**Twist-action mechanical pencil: product brief**

**Who and why**
- For people who write and sketch with a thick lead and carry the pencil in a shirt pocket.
- They want a refillable metal-trimmed pencil in the 1940s style: glossy dark green and gold.

**What it does**
- Twisting feeds the lead; twisting back draws it in.
- A new lead draws fully inside, so it cannot mark a pocket.
- The same twist pushes out a worn stub. Reloading needs no tools.
- It carries an eraser and spare leads, and clips to a pocket.

**Must fit**
- Standard leads, 1.18 mm across and 35 mm long.

**Targets**
- Feed: 2.5 to 5 mm a turn.
- Twisting effort: 20 N mm at most, ejecting included.
- Writing force: 5 N. The lead gives less than 0.2 mm and keeps its setting.
- Abuse: a 20 N push along the point, or sideways on the tip, does no damage. Nor does turning on at either end of travel.
- Room for at least 8 spare leads.
- Eraser and spares are reached by hand. Anything that opens does so at 4 to 20 N.
- The clip takes cloth 1 mm thick without staying bent.
- Length without lead: 135 mm at most. Width over the clip: 16 mm at most. Mass: 30 g at most.

**Use**
- Indoors and in pockets, handled daily. No sealing needed.

**Business**
- 100,000 a year.
- Factory cost below 6 dollars, for a shop price near 30 dollars.
- Processes and suppliers are open.

## Design

## What the lead asks for

A 35 mm lead must disappear inside, and its stub must come out at the tip. The pusher therefore travels more than 35 mm. I take 36: its end stands 35.5 mm behind the tip when wound back and 0.5 mm beyond it when run out.

The loads are:

- **Writing:** 5 N along the lead.
- **Hard push:** 20 N along the point, or sideways on the tip.
- **Overturning:** whatever torque the user's fingers can pass to the screw.

## Moving the lead by twisting

| Option | Result |
|---|---|
| Lead holder driven directly by a screw | Fewest pieces, but the holder cannot pass the tip, so the stub stays in it. |
| Threaded rod in a turning nut | Ejects, but needs a coarse thread over some 36 mm of a thin rod, plus a keyway. Too dear. |
| Bent wire in a slotted guide, turned by a helix, with a sprung lead carrier | Chosen. The wire is pusher and lug in one. |

The wire's tail passes through a straight slot in the guide tube into the helix's track. It cannot turn, so it moves 3.175 mm a turn. The helix is left-handed, so clockwise feeds.

The carrier rides on the rod's front. It meets a funnel 3 mm behind the tip and stops. The rod goes on through it for 2.5 + 3 + 0.5 = 6 mm, or 1.9 turns, and pushes out the stub.

I turn the rear cap, not the nose. At 20 N mm, fingers on the 11.8 mm cap need 3.4 N of rim force; on a 6 mm nose they need 6.7 N.

## Room for spares

Spares could lie around the mechanism, but there they would rub between a turning tube and a still barrel. Behind it they cost length, which we have. The lug's travel ends 68.3 mm from the tip, the store runs from 71.7 to 107 mm, the eraser ends at 115 mm and the cap at 122.5 mm.

One drive tube holds both helix and store. It turns on two bearings about 45 mm apart: the collar's hub and a bush in the barrel's mouth. Erasing then puts no side load on the guide.

## Keeping the point still

A friction spring pushes the drive tube rearward, so its bead stays on the rear flank of the collar's groove. Writing loads the same flank. The spring's drag is estimated at 8 N mm. At 5 N the helix feeds back at most 5 × 3.175 / 2π = 2.5 N mm.

The rod is 1 mm stainless wire. At 20 N the lug bears at most 2.2 mm off the axis: 44 N mm / 0.098 mm³ = 450 MPa. The bend's curvature raises this about 1.4 times, to some 650 MPa with the direct load. The wire must be half-hard, with 750 MPa proof stress; annealed wire would yield.

## A cap that drives, slips and comes off

A thin brass shell makes a poor clutch, so an acetal inner cap does that work. Its four fingers click over the bush's head. One tooth on each finger engages 24 serrations and slips at an estimated 45 N mm (33 to 65), well above the working torque.

The clip's tongue passes through a slot in the cap and is clamped to the inner cap. One M2 screw thus holds clip, cap and inner cap together.

## Pieces at 100,000 a year

The cost aim rules out cutting long shapes from solid. A cap turned from 11.8 mm bar starts at 51 g and ends near 6 g. An internal helix cut 40 mm deep in a 3.2 mm bore is no better, so I wind it from strip.

| Piece | Material | Process and what it asks |
|---|---|---|
| Barrel | acrylic | injection moulded; tapered bore, splits for the straight spigot |
| Inner cap | acetal | injection moulded; ramps that spring off the core |
| Cap | brass C260, gold plated | cupped and drawn out, annealed between stages; even wall, slot sawn after |
| Nose cone, liner | brass C360, gold plated | turned; the drill's point forms the cone's funnel |
| Collar | brass C360 | turned from hexagon bar, which gives the key |
| Drive bush | brass C360 | turned from drawn serrated rod |
| Clip nut | brass C360 | turned |
| Drive tube | brass C260, nickel plated | drawn tube; neck swaged and beads rolled at assembly |
| Guide tube, carrier, rod bush | brass C260 | cut from drawn tube; guide slotted, carrier slit and dented |
| Helix sleeve | brass C260 | wound strip, tinned outside |
| Store floor, eraser holder | brass C260 | blanked; sheared and wrapped |
| Clip | phosphor bronze, gold plated | progressive die; one thickness |
| Rod, two springs | stainless 304 | bent and ground; coiled |
| Eraser | rubber | extruded and cut |

Leads and the ISO 7045 M2 × 4 screw are bought.

## Order of assembly

1. Put the floor and helix in the drive tube on a threaded mandrel. Swage the neck down, roll the floor and eraser beads, and solder. Press on the drive bush.
2. Press the guide into the collar. Drop the rod in through the slot; add bush, spring and carrier from the front, and dent the carrier onto the rod's flat.
3. Add the friction spring, screw the drive tube on over the lug and roll its bead into the groove.
4. Put the liner in the barrel, slide the mechanism in from the rear and draw it tight with the cone.
5. Add five spares and the eraser in its holder.
6. Put nut, clip and inner cap in the cap, drive the screw, and push the cap on.
7. Load a lead.

## Check against the brief

| Target | Verdict |
|---|---|
| 1.18 × 35 mm lead, fully inside | Met: tip bore 1.25 mm; the lead ends 0.5 mm inside. |
| Stub ejected, reload without tools | Met by geometry: the rod ends 0.5 mm beyond the tip, and a new lead enters there. |
| Feed 2.5 to 5 mm a turn | Met: 3.175 mm. |
| Effort up to 20 N mm | To be tested: about 9 feeding and 12 ejecting, 17 with high friction. |
| Gives under 0.2 mm at 5 N | To be tested. After winding back, the lug takes up its play in the track. A 1.7 mm strip would let the lead give some 0.3 mm, so the strip is 1.85 mm wide. At its inner face that leaves 3.175 − 1.94 − 1.05 = 0.19 mm, less 0.08 to 0.16 mm by which winding widens the strip: 0.03 to 0.11 mm. Play in the guide's slot adds 0.22 × 0.32 = 0.07 mm, which makes 0.18 mm at most, before the rod bends and tilts under the lug's offset load. That must be worked out and added; if the total passes 0.2 mm, the guide's slot must be narrower. After feeding forward there is no play to take up. |
| Keeps its setting at 5 N | To be tested: 2.5 N mm against about 8. |
| 20 N along the point | Met for strength: about 650 MPa in the rod against 750. It may creep back: 10 N mm without friction exceeds the spring's drag. |
| 20 N sideways on the tip | Met: 326 N mm / 3.26 mm³ = 100 MPa in the collar's thread core, where half-hard C360 yields at about 300, which leaves ample room for the cone's tightening; and 14 MPa in the barrel's nose, where acrylic breaks at about 70. |
| Turning on at a stop | Not met at the clutch's highest slip: with 0.15 friction in the track, the lug sees (65 − 8) / (1.95 × tan 23°) = about 69 N, or 88 MPa in shear. Its bend meets the slot's front end at the bore, so the wire also bends: 69 × (1.95 − 1.05) / 0.098 = 634 MPa, or about 890 with the bend's curvature, against 750. Before release the clutch must slip lower or the wire be harder, and the stops then be tested. |
| 8 spares | Met: room for 10, which need a 4.5 mm bore; the tube's beads leave 4.7 mm. |
| Opens at 4 to 20 N | To be tested: cap 6 to 11 N, eraser holder 4 to 19 N. Sprung 0.15 mm over the tube's bore, the holder's strip would hold 5 to 15 N, but only 3 N with an aged eraser. It is sprung 0.21 mm, or 1.4 times as hard: 3 × 1.4 = 4.2 N without the eraser's help. With a fresh one, where the strip gives about 3/5 of the hold, it is at most 15 × (0.6 × 1.4 + 0.4) = 18.6 N. |
| 1 mm cloth | Met: about 310 MPa at the clip's knee, in spring-hard strip that sets at about 550. |
| 135 mm, 16 mm, 30 g | Met: 122.5 mm, 14.3 mm, 27 g. |
| Cost below 6 dollars | Not costed: pieces, plating and assembly must be priced at 100,000 a year before release. The drawn cap, wound helix, moulded barrel and shaped bar stock serve it. |

The track's play is the price of a wound helix. Ending on a small forward turn removes it. The target must hold without that, so the strip is wide and the track narrow. Whether the lug runs freely with as little as 0.03 mm of play, and gives under 0.2 mm with its play in the guide's slot added, has to be tested.

Other points remain:

- If the rod is wound far back, a sharp-edged new lead may catch on a carrier jaw. Loading is surest within 1.9 turns of full ejection. This stays open: if leads catch in trials, the instructions must tell users to load there, as the jaws' 1.6 mm mouth can hardly be widened in a 1.7 mm tube.
- Cloth thicker than about 2.7 mm will set the clip.
- The guide tube can be pressed in the wrong way round, so assembly needs a check.
- The screw sits deep in the inner cap and needs a long driver.

design.py (build123d, millimetres) builds the pieces and their assembly, and ends with product, the parts list, where each made piece names the folder of its shop programs. Its other words: bodies: what moves as one, the first standing still; joins: how the copies of a body hold; joints: a tree, each at 0 in the pose drawn; after: joints that move first; holds_by: the pair that keeps a setting, or hand, or load; lifted: off the floor for this move; stops: copies that meet at the end of a range; couples: gears, screws, belts and cables; followers: pushed along until they touch; springs: their two ends; order: each copy with the way it comes from, and how far; show: about six seconds of the product at work; comes_out: pulls right out; limbs: a latch, tab or flap that bends as part of its piece; yearly: how many are made in a year; spec: the ratings, loads, sizes and flows of such a product; lead: screwed in along its way.

FILE: design.py
"""Twist-action mechanical pencil: the cap turns a wound helix, which drives a rod and a sprung lead carrier along a slotted guide."""
import math

from build123d import *

# Round pieces stand along Z with their front end on z = 0. A size that ends in _AT is measured from the cone's tip.

EDGE, PLAY = 0.15, 0.1  # edge break; clearance of a running or slip fit
TIGHT, TIGHT_KNURLED = 0.05, 0.03  # interference; a knurl's crests stand 0.05 a side higher
POINT = math.tan(math.radians(31))  # rise of a 118 degree drill point
DRAFT = 0.6  # degrees on moulded faces
SLOPE = math.tan(math.radians(DRAFT))

# Lead
LEAD_D, LEAD_L, LEAD_OUT = 1.18, 35, 5  # standard 0.046 inch lead
SPARES, SPARE_R = 5, 1.3

# Nose cone, and the liner whose flange is the ring behind it
CONE_L, TIP_D, CONE_D, BAND_L = 16.3, 2.3, 6.8, 0.7
TIP_BORE, LIP_AT = 1.25, 3  # bore for the 1.18 lead; the funnel behind it leads the lead in, and stops the carrier here
CONE_WAY_D, WAY_D = 2.05, 2.1  # the carrier's way in the cone, and in collar and guide; a lead spreads its jaws to 1.87
THREAD_D, THREAD_P, THREAD_L, TAPPED_L, TAP_DRILL_L = 4, 0.5, 5.8, 5.6, 6.6  # M4 x 0.5
LINER_D, LINER_L, LINER_BORE = 4.75, 1.9, THREAD_D + PLAY

# Barrel
BARREL_AT = CONE_L + BAND_L
BARREL_L, NOSE_D, BARREL_D, BELLY_L = 50.8, 6.9, 11.2, 24
SPIGOT_D, SPIGOT_L = 10.85, 10.2  # a true cylinder that the cap runs on
BORE_FRONT, BORE_REAR = 6.2, 7.3  # the rear end is the bearing of the drive bush

# Collar: its hexagon keys it in the barrel, the cone clamps it there, and the drive tube turns on its hub
COLLAR_AT, SHOULDER_AT, HEX_AF, HEX_D, HEX_L, MOUTH_D = 11.5, 20, 5, 5.6, 2.5, 2.7
HUB_D, HUB_END_AT, GROOVE_AT, GROOVE_W = 4.6, 29.3, 28, 0.35
SEAT_DRILL, SEAT_L, SEAT_RELIEF = 2.8, 5.5, 0.6  # seat of the guide tube
BRAKE_AT = SHOULDER_AT + HEX_L
BRAKE_D, BRAKE_WIRE, BRAKE_COILS, BRAKE_L, BRAKE_FREE = 5.9, 0.6, 3, 4, 7  # 7.5 N, for a drag of 8 N mm

# Guide tube: the closed ends of its slot stop the lug
GUIDE_D, GUIDE_L, SLOT_W = 3, 46.5, 1.19
LUG_AT, STROKE = 32.3, 36  # the lug's foremost place and its travel
GUIDE_AT = HUB_END_AT - SEAT_L

# Helix sleeve: strip, wound left-handed so that clockwise feeds the lead; winding widens its inner face by 0.08 to 0.15
PITCH, TURNS, STRIP_W, STRIP_T = 25.4 / 8, 12.5, 1.85, 0.7  # 8 turns an inch; so widened, it leaves a track of 1.03 or more at the bore
SOLDER_GAP = 0.05  # the tin on its outer face fills this, and solders every turn to the drive tube
HELIX_R = (GUIDE_D + STRIP_T) / 2 + PLAY
HELIX_AT = LUG_AT + (STROKE - PITCH * TURNS) / 2  # where the strip's middle begins

# Ejector rod, with the carrier, spring and bush that ride on it
WIRE_D, BEND_R, LUG_R = 1, 1.3, 2.2  # half-hard wire with a proof stress of 750 MPa or more, not annealed
FLAT_L, FLAT_DEPTH = 7.5, 0.3  # the carrier's dent rides on this flat, and its front step draws the carrier back
EJECT_OUT = 0.5  # the rod ends so far beyond the tip
ROD_AT, ROD_L = LEAD_L - LEAD_OUT, LUG_AT + EJECT_OUT  # the length ends in the lug's middle
CARRIER_D, CARRIER_BORE, CARRIER_L, DENT_Z, DENT_R, DENT_PLAY = 1.7, 1.2, 10, 8.4, 0.75, 0.05
JAW_L, SLIT_W, SOCKET_L, LEAD_IN_D, LEAD_IN = 6.5, 0.6, 2.5, 1.6, 60
WAIST_Z, WAIST_H, WAIST_RUN = 1, 0.05, 0.6  # the 1.18 lead spreads the jaws' waist, which holds it with 0.4 N
FLAT_Z = DENT_Z - SOCKET_L - math.sqrt(DENT_R**2 - (DENT_R - FLAT_DEPTH + DENT_PLAY)**2)
FUNNEL_AT = LIP_AT + POINT * (CONE_WAY_D - CARRIER_D) / 2  # where the cone's way ends in its drill point
BUSH_D, BUSH_BORE, BUSH_L = WAY_D - PLAY, WIRE_D + PLAY, 2.5
CARRIER_AT, BUSH_AT = ROD_AT - SOCKET_L, ROD_AT + ROD_L - BEND_R - BUSH_L
SPRING_AT = CARRIER_AT + CARRIER_L
SPRING_L = BUSH_AT - SPRING_AT
SPRING_D, SPRING_WIRE, SPRING_COILS, SPRING_FREE = 1.7, 0.25, 50, 27.5  # 1.3 N

# Drive tube: its neck is swaged and soldered on the helix; its beads run in the collar's groove, hold the store's floor and seat the eraser holder
TUBE_D, TUBE_BORE, TUBE_L, TUBE_MOUTH_D = 6, 5.3, 83.5, 5.7
NECK_D, NECK_BORE, NECK_L, STEP_L = 5.5, 2 * (HELIX_R + SOLDER_GAP) + STRIP_T, 44.5, 0.25
BEAD_H, BEAD_W, FLOOR_T = 0.3, 0.3, 0.46
TUBE_AT = BRAKE_AT + BRAKE_L
FLOOR_AT = TUBE_AT + NECK_L + STEP_L - PLAY / 2
STORE_AT = FLOOR_AT + FLOOR_T

# Drive bush: the tube's rear journal, with a serrated head for the cap
JOURNAL_D, JOURNAL_L, LIP_D, LIP_L = 7, 9, NECK_D + PLAY, 0.6
TEETH, TOOTH_ROOT_D, CREST_D, CREST_L, RAMP_L = 24, 7.05, 7.55, 1.6, 0.6
JOURNAL_AT, HEAD_L = TUBE_AT + NECK_L - LIP_L, CREST_L + 2 * RAMP_L

# Eraser, in a split ferrule of hard strip that springs into the tube; the squeezed eraser presses it out against the bore too
HOLDER_D, HOLDER_T, HOLDER_L, HOLDER_WRAP = 5.51, 0.3, 5, 336  # free size, and the degrees that the strip goes round; its short straight ends are drawn round
STEM_L, ERASER_D, ERASER_L = 3, 5, 8  # the ferrule stands so deep in the tube
HOLDER_AT = TUBE_AT + TUBE_L - STEM_L

# Cap
CAP_AT, CAP_L, CAP_D, SKIRT_L, CROWN_D, CROWN_R, MOUTH_EDGE = 68, 54.5, 11.8, 23, 7.9, 1.6, 0.25
LINES, LINE_FROM, LINE_L, LINE_H, LINE_FOOT = 72, 2.5, 20, 0.05, 0.01  # a fluted die forms the lines, so they stand proud
LINE_ROOT_D, LINE_D = CAP_D + 2 * LINE_FOOT, CAP_D + 2 * (LINE_FOOT + LINE_H)
CAP_T, WINDOW_L, WINDOW_X, SAW_D = 0.4, 0.6, 6.35, 8  # wall, and the sawn slot for the clip's tongue, 4.6 wide inside

CLIP_AT, CLIP_OUT, CLIP_TILT, CLIP_T, CLIP_R = 97.4, 8.3, 2, 0.46, 0.92
ARM_L, BOW_R, BOW, ROOT_L, KNEE_R, STEP_X = 8.5, 60, 5, 7, 1.4, 14.5
FOOT_L, FOOT_H, FOOT_R, TOE_H = 4.8, 2.75, 1.1, 0.7
SHANK_W, SHANK_L, ARM_W, ROOT_W = 1.4, 0.6, 2.8, 4.4
TONGUE_END, TONGUE_EDGE = 2.8, 0.5  # the tongue crosses the cap and ends so far beyond its axis
PRELOAD = 4  # degrees that the knee is bent further than it sits: 1.4 N at the foot
KNEE = 90 - CLIP_TILT - BOW
ROLL = 33.5


def heading(degrees):
    """A unit step toward the crown (Y), leaning toward the axis (X is the radius)."""
    return Vector(0, 1).rotate(Axis.Z, degrees)


KNEE_END = (Vector(CLIP_OUT, CLIP_AT) + heading(CLIP_TILT) * ARM_L + (heading(CLIP_TILT + 90) - heading(CLIP_TILT + BOW + 90)) * (BOW_R + CLIP_T)
            + heading(CLIP_TILT + BOW) * ROOT_L + (heading(CLIP_TILT + BOW + 90) - heading(180)) * (KNEE_R + CLIP_T))
NUT_AT, LEG_L = KNEE_END.Y, KNEE_END.X  # the leg runs from the knee to the screw
TONGUE_AT = NUT_AT - CLIP_T

# Clip screw and nut, which clamp the tongue on the end of the inner cap
SCREW_D, SCREW_P, SCREW_L, SCREW_HOLE, PAN_D, PAN_H = 2, 0.4, 4, 2.2, 4, 1.6  # ISO 7045 M2 x 4
NUT_D, NUT_EDGE, NUT_L = 7, 1, CAP_AT + CAP_L - CAP_T - NUT_AT

# Inner cap: four fingers click over the bush's head (8 N to pull off), and a tooth on each drives it (slips at 45 N mm)
CLUTCH_AT = BARREL_AT + BARREL_L + SPIGOT_L
INNER_D, HAUNCH_D, HAUNCH_Z, END_D = 10.8, 9.6, 30, 7.5
FINGERS, FINGER_D, FINGER_L, FINGER_GAP, ROOT_R = 4, 9.9, 12, 1.3, 0.4
FUNNEL_D, CATCH_D, CATCH_Z, CATCH_L, CLUTCH_BORE, TOOTH_L = 7.6, 6.9, 0.8, 0.3, 7.4, 2.5
POCKET_D, POCKET_Z, END_T, CHEEK_H = 5.4, 34.5, 1.7, 0.4  # room for the eraser, and the end wall with the tongue's channel
RIBS, RIB_R, RIB_L, RIB_CRUSH = 12, 0.5, 6, 0.05  # crush ribs centre it in the cap
GATE_AF = 9.8  # two flats, each in the place of a rib, keep the gates' scars 0.6 under the cap's wall
INNER_L = TONGUE_AT - CLUTCH_AT

BASE = (Align.CENTER, Align.CENTER, Align.MIN)
CUT = Mode.SUBTRACT


def round_bar(d, z0, z1, mode=Mode.ADD):
    with Locations((0, 0, z0)):
        Cylinder(d / 2, z1 - z0, align=BASE, mode=mode)


def taper(d0, d1, z0, z1, mode=Mode.ADD):
    with Locations((0, 0, z0)):
        Cone(d0 / 2, d1 / 2, z1 - z0, align=BASE, mode=mode)


def drilled(d, z0, z1):
    """A hole drilled from z1 down to z0, with its point."""
    round_bar(d, z0, z1, CUT)
    taper(0, d, z0 - POINT * d / 2, z0, CUT)


def half_section(*points):
    """A sketch to revolve, from (diameter, z) points."""
    Polygon(*[(d / 2, z) for d, z in points], align=None)


def bead(d, z, width=BEAD_W):
    """The (diameter, z) points of a ring groove with flanks of 45 degrees."""
    return [(d, z - width / 2 - BEAD_H), (d - 2 * BEAD_H, z - width / 2), (d - 2 * BEAD_H, z + width / 2), (d, z + width / 2 + BEAD_H)]


def serration(teeth, root_d, crest_d):
    """The corners of a serrated outline, with a root on X."""
    return [tuple(Vector((crest_d if k % 2 else root_d) / 2, 0).rotate(Axis.Z, 180 * k / teeth))[:2] for k in range(2 * teeth)]


def rims(part, d):
    """The round edges of diameter d, front to rear."""
    return part.edges().filter_by(GeomType.CIRCLE).filter_by(lambda e: math.isclose(2 * e.radius, d)).sort_by(Axis.Z)


def plain(d, length, bore=0):
    with BuildPart() as piece:
        round_bar(d, 0, length)
        if bore:
            round_bar(bore, 0, length, CUT)
    return piece.part


def hexagon(play=0):
    RegularPolygon((HEX_AF + play) / 2, 6, major_radius=False)
    Circle((HEX_D + play) / 2, mode=Mode.INTERSECT)


def make_barrel():
    end, seat = BARREL_L + SPIGOT_L, BRAKE_AT - BARREL_AT
    with BuildPart() as barrel:
        with BuildSketch(Plane.XZ):
            with BuildLine():
                side = Line((BARREL_D / 2, BARREL_L), (BARREL_D / 2 - SLOPE * (BARREL_L - BELLY_L), BELLY_L))
                nose = TangentArc(side @ 1, (NOSE_D / 2, 0), tangent=side % 1)
                Polyline(nose @ 1, (LINER_BORE / 2, 0), (LINER_BORE / 2, end), (SPIGOT_D / 2, end), (SPIGOT_D / 2, BARREL_L), side @ 0)
            make_face()
        revolve(axis=Axis.Z)
        round_bar(LINER_D + PLAY, 0, LINER_L - BAND_L + 2 * PLAY, CUT)
        with BuildSketch(Plane.XY.offset(SHOULDER_AT - BARREL_AT)):
            hexagon(PLAY)
        extrude(amount=HEX_L, mode=CUT)
        taper(HEX_AF, BORE_FRONT, seat - 4 * EDGE, seat, CUT)
        taper(BORE_FRONT, BORE_REAR, seat, end, CUT)
    return barrel.part


def make_nose_cone():
    with BuildPart() as cone:
        taper(TIP_D, CONE_D, 0, CONE_L)
        chamfer(cone.edges().filter_by(GeomType.CIRCLE), EDGE)
        round_bar(THREAD_D, CONE_L - TAPPED_L, CONE_L, CUT)
        drilled(THREAD_D - THREAD_P, CONE_L - TAP_DRILL_L, CONE_L)
        drilled(CONE_WAY_D, FUNNEL_AT, CONE_L)
        round_bar(TIP_BORE, 0, CONE_L, CUT)
    return cone.part


def make_barrel_liner():
    with BuildPart() as liner:
        round_bar(CONE_D, 0, BAND_L)
        round_bar(LINER_D, BAND_L, LINER_L)
        chamfer([rims(liner, CONE_D)[0], rims(liner, LINER_D)[-1]], EDGE)
        round_bar(LINER_BORE, 0, LINER_L, CUT)
    return liner.part


def hub_outline():
    """The collar's hub from its root. The friction spring keeps the tube's bead on the groove's rear flank."""
    length = HUB_END_AT - COLLAR_AT
    groove = bead(HUB_D, GROOVE_AT - COLLAR_AT + (BEAD_W - GROOVE_W - PLAY) / 2, GROOVE_W)
    return [(HUB_D, BRAKE_AT - COLLAR_AT), *groove, (HUB_D, length - EDGE), (HUB_D - 2 * EDGE, length)]


def make_collar():
    shoulder, length = SHOULDER_AT - COLLAR_AT, HUB_END_AT - COLLAR_AT
    with BuildPart() as collar:
        with BuildSketch(Plane.XZ):
            half_section((0, 0), (THREAD_D - 4 * EDGE, 0), (THREAD_D, 2 * EDGE), (THREAD_D, shoulder + HEX_L), *hub_outline(), (0, length))
        revolve(axis=Axis.Z)
        with BuildSketch(Plane.XY.offset(shoulder)):
            hexagon()
        extrude(amount=HEX_L)
        round_bar(WAY_D, 0, length, CUT)
        taper(MOUTH_D, 0, 0, MOUTH_D / 2 / math.tan(math.radians(LEAD_IN / 2)), CUT)
        drilled(SEAT_DRILL, length - SEAT_L - SEAT_RELIEF, length)
        round_bar(GUIDE_D - TIGHT_KNURLED, length - SEAT_L, length, CUT)
    return collar.part


LUG_FRONT = BEND_R - math.sqrt((BEND_R - WIRE_D / 2)**2 - (BEND_R - WAY_D / 2)**2)  # the inside of the lug's bend meets the slot's end at the bore
SLOT_ENDS = LUG_AT - GUIDE_AT + SLOT_W / 2 - LUG_FRONT, LUG_AT - GUIDE_AT + STROKE - (SLOT_W - WIRE_D) / 2


def make_guide_tube():
    with BuildPart() as guide:
        add(plain(GUIDE_D, GUIDE_L, WAY_D))  # straight knurl where it sits in the collar
        chamfer([*rims(guide, GUIDE_D), rims(guide, WAY_D)[0]], EDGE)
        with BuildSketch(Plane.YZ):
            SlotCenterPoint((0, sum(SLOT_ENDS) / 2), (0, SLOT_ENDS[0]), SLOT_W)
        extrude(amount=GUIDE_D, mode=CUT)
    return guide.part


def make_friction_spring():
    return plain(BRAKE_D, BRAKE_L, BRAKE_D - 2 * BRAKE_WIRE)


def make_helix_sleeve():
    with BuildPart() as sleeve:
        with BuildLine():
            middle = Helix(PITCH, PITCH * TURNS, HELIX_R, lefthand=True)
        with BuildSketch(Plane(middle @ 0, x_dir=(1, 0, 0), z_dir=middle % 0)):
            Rectangle(STRIP_T, STRIP_W)
        sweep(is_frenet=True)
    return sleeve.part


def make_ejector_rod():
    with BuildPart() as rod:
        with BuildLine(Plane.XZ):
            FilletPolyline((0, 0), (0, ROD_L), (LUG_R, ROD_L), radius=BEND_R)
        with BuildSketch():
            Circle(WIRE_D / 2)
        sweep()
        chamfer(rod.faces().sort_by(Axis.Z)[0].edges(), EDGE)
        with Locations((FLAT_DEPTH - WIRE_D, 0, FLAT_Z)):
            Box(WIRE_D, 2 * WIRE_D, FLAT_L, align=BASE, mode=CUT)
    return rod.part


def make_lead_carrier(crimped=True):
    wall, lead_in_l = (CARRIER_D - CARRIER_BORE) / 2, (LEAD_IN_D - CARRIER_BORE) / 2 / math.tan(math.radians(LEAD_IN / 2))
    waist = lambda d: [(d, WAIST_Z - WAIST_RUN), (d - 2 * WAIST_H, WAIST_Z), (d, WAIST_Z + WAIST_RUN)] if crimped else []
    dent = Location((FLAT_DEPTH - DENT_PLAY - WIRE_D / 2 - DENT_R, 0, DENT_Z), (90, 0, 0))
    with BuildPart() as carrier:
        with BuildSketch(Plane.XZ):
            half_section((CARRIER_D, 0), *waist(CARRIER_D), (CARRIER_D, CARRIER_L), (CARRIER_BORE, CARRIER_L), *waist(CARRIER_BORE)[::-1],
                         (CARRIER_BORE, lead_in_l), (LEAD_IN_D, 0))
        revolve(axis=Axis.Z)
        Box(2 * CARRIER_D, SLIT_W, JAW_L, align=BASE, mode=CUT)
        if crimped:
            with Locations(dent):
                Cylinder(DENT_R, CARRIER_D)
                Cylinder(DENT_R - wall, CARRIER_D, mode=CUT)
            round_bar(CARRIER_D, 0, CARRIER_L, Mode.INTERSECT)
    return carrier.part


def make_carrier_spring():
    return plain(SPRING_D, SPRING_L, SPRING_D - 2 * SPRING_WIRE)


def make_rod_bush():
    return plain(BUSH_D, BUSH_L, BUSH_BORE)


def make_drive_tube(formed=True):
    floor_bead = STORE_AT - TUBE_AT + BEAD_W / 2 + BEAD_H - PLAY / 2
    holder_bead = HOLDER_AT - TUBE_AT - BEAD_W / 2 - BEAD_H
    side = lambda neck, d: [(neck, 0), *bead(neck, GROOVE_AT - TUBE_AT), (neck, NECK_L), (d, NECK_L + STEP_L), *bead(d, floor_bead),
                            *bead(d, holder_bead), (d, TUBE_L)]
    with BuildPart() as tube:
        if formed:
            with BuildSketch(Plane.XZ):
                half_section(*side(NECK_D, TUBE_D), *side(NECK_BORE, TUBE_BORE)[::-1])  # straight knurl under the drive bush
            revolve(axis=Axis.Z)
        else:
            add(plain(TUBE_D, TUBE_L, TUBE_BORE))
        taper(0, TUBE_MOUTH_D, TUBE_L - TUBE_MOUTH_D / 2 / math.tan(math.radians(LEAD_IN / 2)), TUBE_L, CUT)
    return tube.part


def make_store_floor():
    return plain(TUBE_BORE - PLAY, FLOOR_T)


def make_drive_bush():
    length, bore, head_d = JOURNAL_L + HEAD_L, TUBE_D - TIGHT_KNURLED, CREST_D + PLAY
    with BuildPart() as bush:
        with BuildSketch(Plane.XZ):
            half_section((JOURNAL_D - 2 * EDGE, 0), (JOURNAL_D, EDGE), (JOURNAL_D, JOURNAL_L), (head_d, JOURNAL_L + RAMP_L), (head_d, length - RAMP_L),
                         (JOURNAL_D, length), (bore + 2 * EDGE, length), (bore, length - EDGE), (bore, LIP_L + STEP_L), (LIP_D, LIP_L), (LIP_D, 0))
        revolve(axis=Axis.Z)
        with BuildSketch():
            Polygon(*serration(TEETH, TOOTH_ROOT_D, CREST_D), align=None)
        extrude(amount=length, mode=Mode.INTERSECT)
    return bush.part


def make_eraser_holder():
    with BuildPart() as holder:
        with BuildSketch(Plane.XZ):
            with Locations((HOLDER_D / 2, 0)):
                Rectangle(HOLDER_T, HOLDER_L, align=(Align.MAX, Align.MIN))
        revolve(axis=Axis.Z, revolution_arc=HOLDER_WRAP)
    return holder.part


def make_eraser():
    return plain(ERASER_D, ERASER_L)


def cap_section(wall=0):
    """Half the section of the cap's outside or, with wall, of its inside."""
    with BuildSketch() as half:
        with BuildLine():
            skirt = Line((CAP_D / 2 - wall, 0), (CAP_D / 2 - wall, SKIRT_L))
            side = TangentArc(skirt @ 1, (CROWN_D / 2 - wall, CAP_L - wall), tangent=(0, 1))
            Polyline(side @ 1, (0, CAP_L - wall), (0, 0), skirt @ 0)
        make_face()
        fillet(half.vertices().group_by(Axis.Y)[-1].sort_by(Axis.X)[-1], CROWN_R - wall)
    return half.sketch


def make_cap():
    with BuildPart() as cap:
        with BuildSketch(Plane.XZ):
            add(cap_section())
            add(cap_section(CAP_T), mode=CUT)
        revolve(axis=Axis.Z)
        chamfer(rims(cap, CAP_D)[0], MOUTH_EDGE)
        with BuildSketch(Plane.XY.offset(LINE_FROM)):
            Polygon(*serration(LINES, LINE_ROOT_D, LINE_D), align=None)
            Circle(CAP_D / 2 - CAP_T / 2, mode=CUT)
        extrude(amount=LINE_L)
        with Locations((WINDOW_X, 0, TONGUE_AT + CLIP_T / 2 - CAP_AT)):
            Cylinder(SAW_D / 2, WINDOW_L, mode=CUT)
    return cap.part


def gate_flats():
    """The slab between the inner cap's two drafted flats."""
    with BuildPart() as slab:
        with BuildSketch(Plane.YZ):
            Trapezoid(GATE_AF + 2 * SLOPE * FINGER_L, CAP_L, 90 - DRAFT, align=(Align.CENTER, Align.MIN))
        extrude(amount=CAP_D, both=True)
    return slab.part


def finger_teeth():
    """A tooth for each finger. Its rear end is a ramp like the catch's, so that it springs off the core pin and hooks on nothing."""
    end = CATCH_Z + CATCH_L + TOOTH_L
    with BuildPart() as teeth:
        with BuildSketch(Plane.XY.offset(CATCH_Z + CATCH_L)):
            point, (x, y) = serration(TEETH, CATCH_D + TIGHT, CLUTCH_BORE + TIGHT)[:2]
            with PolarLocations(0, FINGERS):
                Polygon(point, (x, -y), (FUNNEL_D / 2, 0), (x, y), align=None)
        extrude(amount=TOOTH_L + RAMP_L)
        taper(CATCH_D, CLUTCH_BORE, end, end + RAMP_L, CUT)
    return teeth.part

def make_inner_cap():
    bore_z, end = CATCH_Z + CATCH_L + RAMP_L, INNER_L - END_T
    with BuildPart() as inner:
        with BuildSketch(Plane.XZ):
            half_section((0, 0), (FINGER_D - 4 * EDGE, 0), (FINGER_D, 2 * EDGE), (FINGER_D, FINGER_L), (INNER_D, FINGER_L), (HAUNCH_D, HAUNCH_Z),
                         (END_D, INNER_L + CHEEK_H), (0, INNER_L + CHEEK_H))
        revolve(axis=Axis.Z)
        fillet(rims(inner, FINGER_D)[-1], ROOT_R)
        with BuildSketch(Plane.XY.offset(FINGER_L)):
            with PolarLocations(CAP_D / 2 - CAP_T + RIB_CRUSH - RIB_R, RIBS):
                Circle(RIB_R)
        extrude(amount=RIB_L, taper=DRAFT)
        add(gate_flats(), mode=Mode.INTERSECT)
        with BuildSketch(Plane.XZ):
            half_section((0, 0), (FUNNEL_D, 0), (CATCH_D, CATCH_Z), (CATCH_D, CATCH_Z + CATCH_L), (CLUTCH_BORE, bore_z),
                         (CLUTCH_BORE - 2 * SLOPE * (POCKET_Z - bore_z), POCKET_Z), (POCKET_D, POCKET_Z + END_T), (POCKET_D - PLAY, end), (0, end))
        revolve(axis=Axis.Z, mode=CUT)
        fillet(rims(inner, POCKET_D - PLAY), ROOT_R)
        add(finger_teeth())
        with BuildSketch(*[Plane.XZ.rotated((0, 0, (k + 0.5) * 360 / FINGERS)) for k in range(FINGERS)]) as slit:
            Trapezoid(FINGER_GAP, FINGER_L - ROOT_R - PLAY, 90 - DRAFT, align=(Align.CENTER, Align.MIN))
            fillet(slit.vertices().group_by(Axis.Y)[-1], ROOT_R)
        extrude(amount=FINGER_D, mode=CUT)
        with Locations((0, 0, INNER_L)):
            Box(CAP_D, ROOT_W + PLAY, CHEEK_H, align=BASE, mode=CUT)
        round_bar(SCREW_HOLE, end, INNER_L, CUT)
    return inner.part


def foot_side():
    """The side of the clip's foot: a ramp from the toe to a round heel."""
    with BuildSketch() as side:
        with BuildLine():
            Polyline((0, TOE_H), (0, 0), (FOOT_L, 0))
            CenterArc((FOOT_L - FOOT_R, FOOT_H - FOOT_R), FOOT_R, 0, 180)
        make_hull()
    return side.sketch


def make_clip():
    """X runs from the toe to the root, Z toward the cap."""
    mid = CLIP_T / 2
    ear_y = SHANK_W / 2 + CLIP_R + mid
    edge = [(0, SHANK_W / 2), (FOOT_L + SHANK_L, SHANK_W / 2), (STEP_X, ARM_W / 2), (STEP_X + SHANK_L, ROOT_W / 2), (CAP_L, ROOT_W / 2)]
    with BuildPart() as foot:
        with BuildSketch(Plane.YZ):
            with BuildLine():
                FilletPolyline((-ear_y, FOOT_H), (-ear_y, mid), (ear_y, mid), (ear_y, FOOT_H), radius=CLIP_R + mid)
            trace(line_width=CLIP_T)
        extrude(amount=FOOT_L)
        extrude(Plane.XZ * foot_side(), amount=ROOT_W, both=True, mode=Mode.INTERSECT)
    with BuildPart() as clip:
        with BuildSketch(Plane.XZ):
            with BuildLine():
                arm = Line((FOOT_L, mid), (ARM_L, mid))
                bow = JernArc(arm @ 1, arm % 1, BOW_R + mid, BOW)
                root = PolarLine(bow @ 1, ROOT_L, direction=bow % 1)
                knee = JernArc(root @ 1, root % 1, KNEE_R + mid, KNEE)
                leg = PolarLine(knee @ 1, LEG_L, direction=knee % 1)
            trace(line_width=CLIP_T)
        extrude(amount=ROOT_W / 2, both=True)
        with BuildSketch():
            Polygon(*[(x, -y) for x, y in edge], *edge[::-1], align=None)
        extrude(amount=CAP_D, mode=Mode.INTERSECT)
        at_screw = Plane(Plane.XZ.from_local_coords(leg @ 1), x_dir=(0, 0, 1), z_dir=(1, 0, 0)).rotated((0, CLIP_TILT, 0))
        with BuildSketch(at_screw) as tongue:
            Rectangle(TONGUE_END, ROOT_W, align=(Align.MIN, Align.CENTER))
            chamfer(tongue.vertices().group_by(Axis.X)[-1], TONGUE_EDGE)
        extrude(amount=mid, both=True)
        with Locations(at_screw):
            Cylinder(SCREW_HOLE / 2, 2 * CLIP_T, mode=CUT)
        add(foot.part)
    return clip.part


def make_clip_nut():
    with BuildPart() as nut:
        add(plain(NUT_D, NUT_L, SCREW_D))
        chamfer(rims(nut, NUT_D)[-1], NUT_EDGE)
    return nut.part


def make_clip_screw():
    with BuildPart() as screw:
        round_bar(PAN_D, 0, PAN_H)
        fillet(rims(screw, PAN_D)[-1], PAN_H / 2)
        round_bar(SCREW_D, -SCREW_L, 0)
        with Locations(*[Location((0, 0, PAN_H / 2), angle) for angle in (0, 90)]):
            Box(SCREW_D, SCREW_P, PAN_H, align=BASE, mode=CUT)
    return screw.part


def make_lead():
    return plain(LEAD_D, LEAD_L)


AXIS_Z = LINE_D / 2
SIDE = Vector(0, -1, 0).rotate(Axis.X, ROLL)  # the way that clip and lug point
PENCIL = Plane((0, 0, AXIS_Z), x_dir=SIDE, z_dir=(1, 0, 0)).location
CLIP_PLACE = PENCIL * Pos(CLIP_OUT, 0, CLIP_AT) * Rot(0, -90 - CLIP_TILT, 0)
HELIX_TURN = 360 * (ROD_AT + ROD_L - HELIX_AT) / PITCH + 180  # brings the track over the lug


def at(z, angle=0):
    return PENCIL * Location((0, 0, z), angle)


if __name__ == "__main__":
    lead = make_lead()
    assembly = Compound(children=[
        at(BARREL_AT) * make_barrel(),  # Barrel-1
        at(0) * make_nose_cone(),  # Nose cone-1
        at(CONE_L) * make_barrel_liner(),  # Barrel liner-1
        at(COLLAR_AT) * make_collar(),  # Collar-1
        at(GUIDE_AT) * make_guide_tube(),  # Guide tube-1
        at(BRAKE_AT) * make_friction_spring(),  # Friction spring-1
        at(HELIX_AT, HELIX_TURN) * make_helix_sleeve(),  # Helix sleeve-1
        at(ROD_AT) * make_ejector_rod(),  # Ejector rod-1
        at(CARRIER_AT) * make_lead_carrier(),  # Lead carrier-1
        at(SPRING_AT) * make_carrier_spring(),  # Carrier spring-1
        at(BUSH_AT) * make_rod_bush(),  # Rod bush-1
        at(TUBE_AT) * make_drive_tube(),  # Drive tube-1
        at(FLOOR_AT) * make_store_floor(),  # Store floor-1
        at(JOURNAL_AT) * make_drive_bush(),  # Drive bush-1
        at(HOLDER_AT) * make_eraser_holder(),  # Eraser holder-1
        at(HOLDER_AT) * make_eraser(),  # Eraser-1
        at(CAP_AT) * make_cap(),  # Cap-1
        at(CLUTCH_AT) * make_inner_cap(),  # Inner cap-1
        CLIP_PLACE * make_clip(),  # Clip-1
        at(NUT_AT) * make_clip_nut(),  # Clip nut-1
        at(TONGUE_AT - END_T) * Rot(180, 0, 0) * make_clip_screw(),  # Clip screw-1
        at(-LEAD_OUT) * lead,  # Lead-1
        *[at(STORE_AT) * place * lead for place in PolarLocations(SPARE_R, SPARES)],  # Spare lead
    ])

FRONT, REAR = [-1, 0, 0], [1, 0, 0]
FEED = [ROD_AT + EJECT_OUT - STROKE, ROD_AT + EJECT_OUT]
TWIST = [360 * mm / PITCH for mm in FEED]
EJECT = SOCKET_L + LIP_AT + EJECT_OUT
CLIP_ROOT = ARM_L + BOW_R * math.radians(BOW) + ROOT_L
SPARE_LEADS = [f"Spare lead-{k + 1}" for k in range(SPARES)]


def on_axis(z):
    return [z, 0, AXIS_Z]


def made(folder, material, finish, **more):
    return {"folder": folder, "material": material, "finish": finish, **more}


def put(copy, way, travel, **more):
    return {"put": [copy], "from": way, "travel": travel, **more}


def thread(male, z0, z1, d=THREAD_D, pitch=THREAD_P):
    return [{"male": male, "d": d, "pitch": pitch, "from": [0, 0, z0], "to": [0, 0, z1]}]


graphite = {"bought": "pencil lead 1.18 x 35", "material": "graphite", "finish": "dark grey paint", "grams": 0.07}
product = {
    "name": "Twist-action mechanical pencil",
    "yearly": 100000,
    "pieces": {
        "Barrel": made("barrel", "acrylic", "#074c46 plastic"),
        "Nose cone": made("nose_cone", "brass C360", "gold", threads=thread(False, CONE_L, CONE_L - TAPPED_L)),
        "Barrel liner": made("barrel_liner", "brass C360", "gold"),
        "Collar": made("collar", "brass C360", "brass", threads=thread(True, 0, THREAD_L)),
        "Guide tube": made("guide_tube", "brass C260", "brass"),
        "Friction spring": made("friction_spring", "stainless steel 304", "stainless steel"),
        "Helix sleeve": made("helix_sleeve", "brass C260", "brass"),
        "Ejector rod": made("ejector_rod", "stainless steel 304", "stainless steel"),
        "Lead carrier": made("lead_carrier", "brass C260", "brass", set=True),
        "Carrier spring": made("carrier_spring", "stainless steel 304", "stainless steel"),
        "Rod bush": made("rod_bush", "brass C260", "brass"),
        "Drive tube": made("drive_tube", "brass C260", "nickel", set=True),
        "Store floor": made("store_floor", "brass C260", "brass"),
        "Drive bush": made("drive_bush", "brass C360", "brass"),
        "Eraser holder": made("eraser_holder", "brass C260", "brass", flexible=True),
        "Eraser": made("eraser", "rubber", "#d98880 rubber"),
        "Cap": made("cap", "brass C260", "gold"),
        "Inner cap": made("inner_cap", "acetal (POM)", "black plastic"),
        "Clip": made("clip", "phosphor bronze", "gold"),
        "Clip nut": made("clip_nut", "brass C360", "brass", threads=thread(False, 0, NUT_L, SCREW_D, SCREW_P)),
        "Clip screw": {"bought": "ISO7045 M2x4"},
        "Lead": graphite,
        "Spare lead": graphite,
    },
    "bodies": {
        "barrel": ["Barrel-1"],
        "drive": ["Helix sleeve-1", "Drive tube-1", "Drive bush-1", "Store floor-1", *SPARE_LEADS],  # the leads lie loose in the store
        "cap": ["Cap-1", "Inner cap-1", "Clip-1", "Clip nut-1", "Clip screw-1"],
        "eraser": ["Eraser holder-1", "Eraser-1"],
        "rod": ["Ejector rod-1", "Rod bush-1", "Carrier spring-1"],
        "carrier": ["Lead carrier-1"],
        "lead": ["Lead-1"],
    },
    "joins": [
        ["Guide tube-1", "Collar-1", "press"], ["Drive bush-1", "Drive tube-1", "press"], ["Eraser-1", "Eraser holder-1", "press"],
        ["Inner cap-1", "Cap-1", "press"],
        ["Helix sleeve-1", "Drive tube-1", "solder"],  # soft solder, sweated along the whole strip, so that the tube carries every turn
    ],
    "joints": [
        {"name": "twist", "type": "hinge", "on": "barrel", "moves": "drive", "at": on_axis(TUBE_AT), "axis": FRONT, "range": TWIST,
         "holds_by": ["Friction spring-1", "Drive tube-1"], "lifted": True},
        {"name": "feed", "type": "slide", "on": "barrel", "moves": "rod", "at": on_axis(BUSH_AT), "axis": FRONT, "range": FEED},
        {"name": "eject", "type": "slide", "on": "rod", "moves": "carrier", "at": on_axis(ROD_AT), "axis": REAR, "range": [0, EJECT]},
        {"name": "lead", "type": "slide", "on": "rod", "moves": "lead", "at": on_axis(CARRIER_AT), "axis": FRONT, "range": [0, LEAD_L],
         "comes_out": True, "holds_by": ["Lead-1", "Lead carrier-1"]},
        {"name": "cap off", "type": "slide", "on": "drive", "moves": "cap", "at": on_axis(CLUTCH_AT), "axis": REAR, "range": [0, CAP_L],
         "comes_out": True, "holds_by": ["Inner cap-1", "Drive bush-1"], "lifted": True},  # it also clicks round at a stop
        {"name": "store", "type": "slide", "on": "drive", "moves": "eraser", "at": on_axis(HOLDER_AT), "axis": REAR, "range": [0, 2 * STEM_L],
         "comes_out": True, "holds_by": ["Eraser holder-1", "Drive tube-1"], "after": {"cap off": CAP_L}, "lifted": True},
    ],
    "stops": [{"joint": "twist", "at": end, "between": ["Ejector rod-1", "Guide tube-1"]} for end in TWIST],
    "couples": [{"follows": "feed", "drive": "twist", "ratio": PITCH / 360, "between": ["Ejector rod-1", "Helix sleeve-1"], "left": True}],
    "followers": [{"joint": "eject", "between": ["Lead carrier-1", "Nose cone-1"], "toward": -1}],
    "limbs": [{"name": "clip lift", "of": "Clip-1", "box": [[-1, -ROOT_W, -1], [CLIP_ROOT, ROOT_W, FOOT_H + EDGE]],
               "at": (CLIP_PLACE * Pos(CLIP_ROOT, 0, 1)).position, "axis": Vector(FRONT).cross(SIDE), "range": [0, 5]}],
    "springs": [
        {"copy": "Friction spring-1", "from": ["barrel", on_axis(BRAKE_AT)], "to": ["drive", on_axis(TUBE_AT)]},
        {"copy": "Carrier spring-1", "from": ["carrier", on_axis(SPRING_AT)], "to": ["rod", on_axis(BUSH_AT)]},
    ],
    "order": [
        {"group": "drive", "steps": [{"put": ["Drive tube-1"]}, put("Store floor-1", FRONT, 50), put("Helix sleeve-1", FRONT, 50),
                                     put("Drive bush-1", FRONT, 60)]},
        {"group": "mechanism", "steps": [
            {"put": ["Collar-1"]}, put("Guide tube-1", REAR, 10), {"put": ["Ejector rod-1"], "path": [[4, 0, 0], SIDE * 5]},
            put("Rod bush-1", FRONT, 55), put("Carrier spring-1", FRONT, 50), put("Lead carrier-1", FRONT, 30),
            put("Friction spring-1", REAR, 50), put("@drive", REAR, 45, lead=-PITCH, at=on_axis(TUBE_AT))]},
        {"group": "eraser", "steps": [{"put": ["Eraser holder-1"]}, put("Eraser-1", REAR, 6)]},
        {"group": "cap", "steps": [{"put": ["Cap-1"]}, put("Clip nut-1", FRONT, 56), put("Clip-1", SIDE, 10), put("Inner cap-1", FRONT, 54),
                                   put("Clip screw-1", FRONT, 56)]},
        {"put": ["Barrel-1"]}, put("Barrel liner-1", FRONT, 5), put("@mechanism", REAR, 70), put("Nose cone-1", FRONT, 6),
        {"put": SPARE_LEADS, "from": REAR, "travel": 45}, put("@eraser", REAR, 8), put("@cap", REAR, 56), put("Lead-1", FRONT, 32),
    ],
    "show": [
        {"move": {"twist": TWIST[0]}, "seconds": 1.2}, {"move": {"twist": 720}, "seconds": 2}, {"move": {"twist": 0}, "seconds": 1},
        {"move": {"cap off": CAP_L}, "seconds": 1.2}, {"move": {"cap off": 0}, "seconds": 1},
    ],
    "spec": {
        "size": [CAP_AT + CAP_L + LEAD_OUT, None, LINE_D], "grams": 27,
        "work": [{"drive": "twist", "by": "finger", "out": "feed", "travel": STROKE, "newtons": 3}],
        "loads": [{"on": "Ejector rod-1", "newtons": 20, "way": REAR, "at": on_axis(ROD_AT)},  # a hard push; writing takes 5 N
                  {"on": "Nose cone-1", "newtons": 20, "way": [0, 0, 1], "at": on_axis(0)}],
    },
}
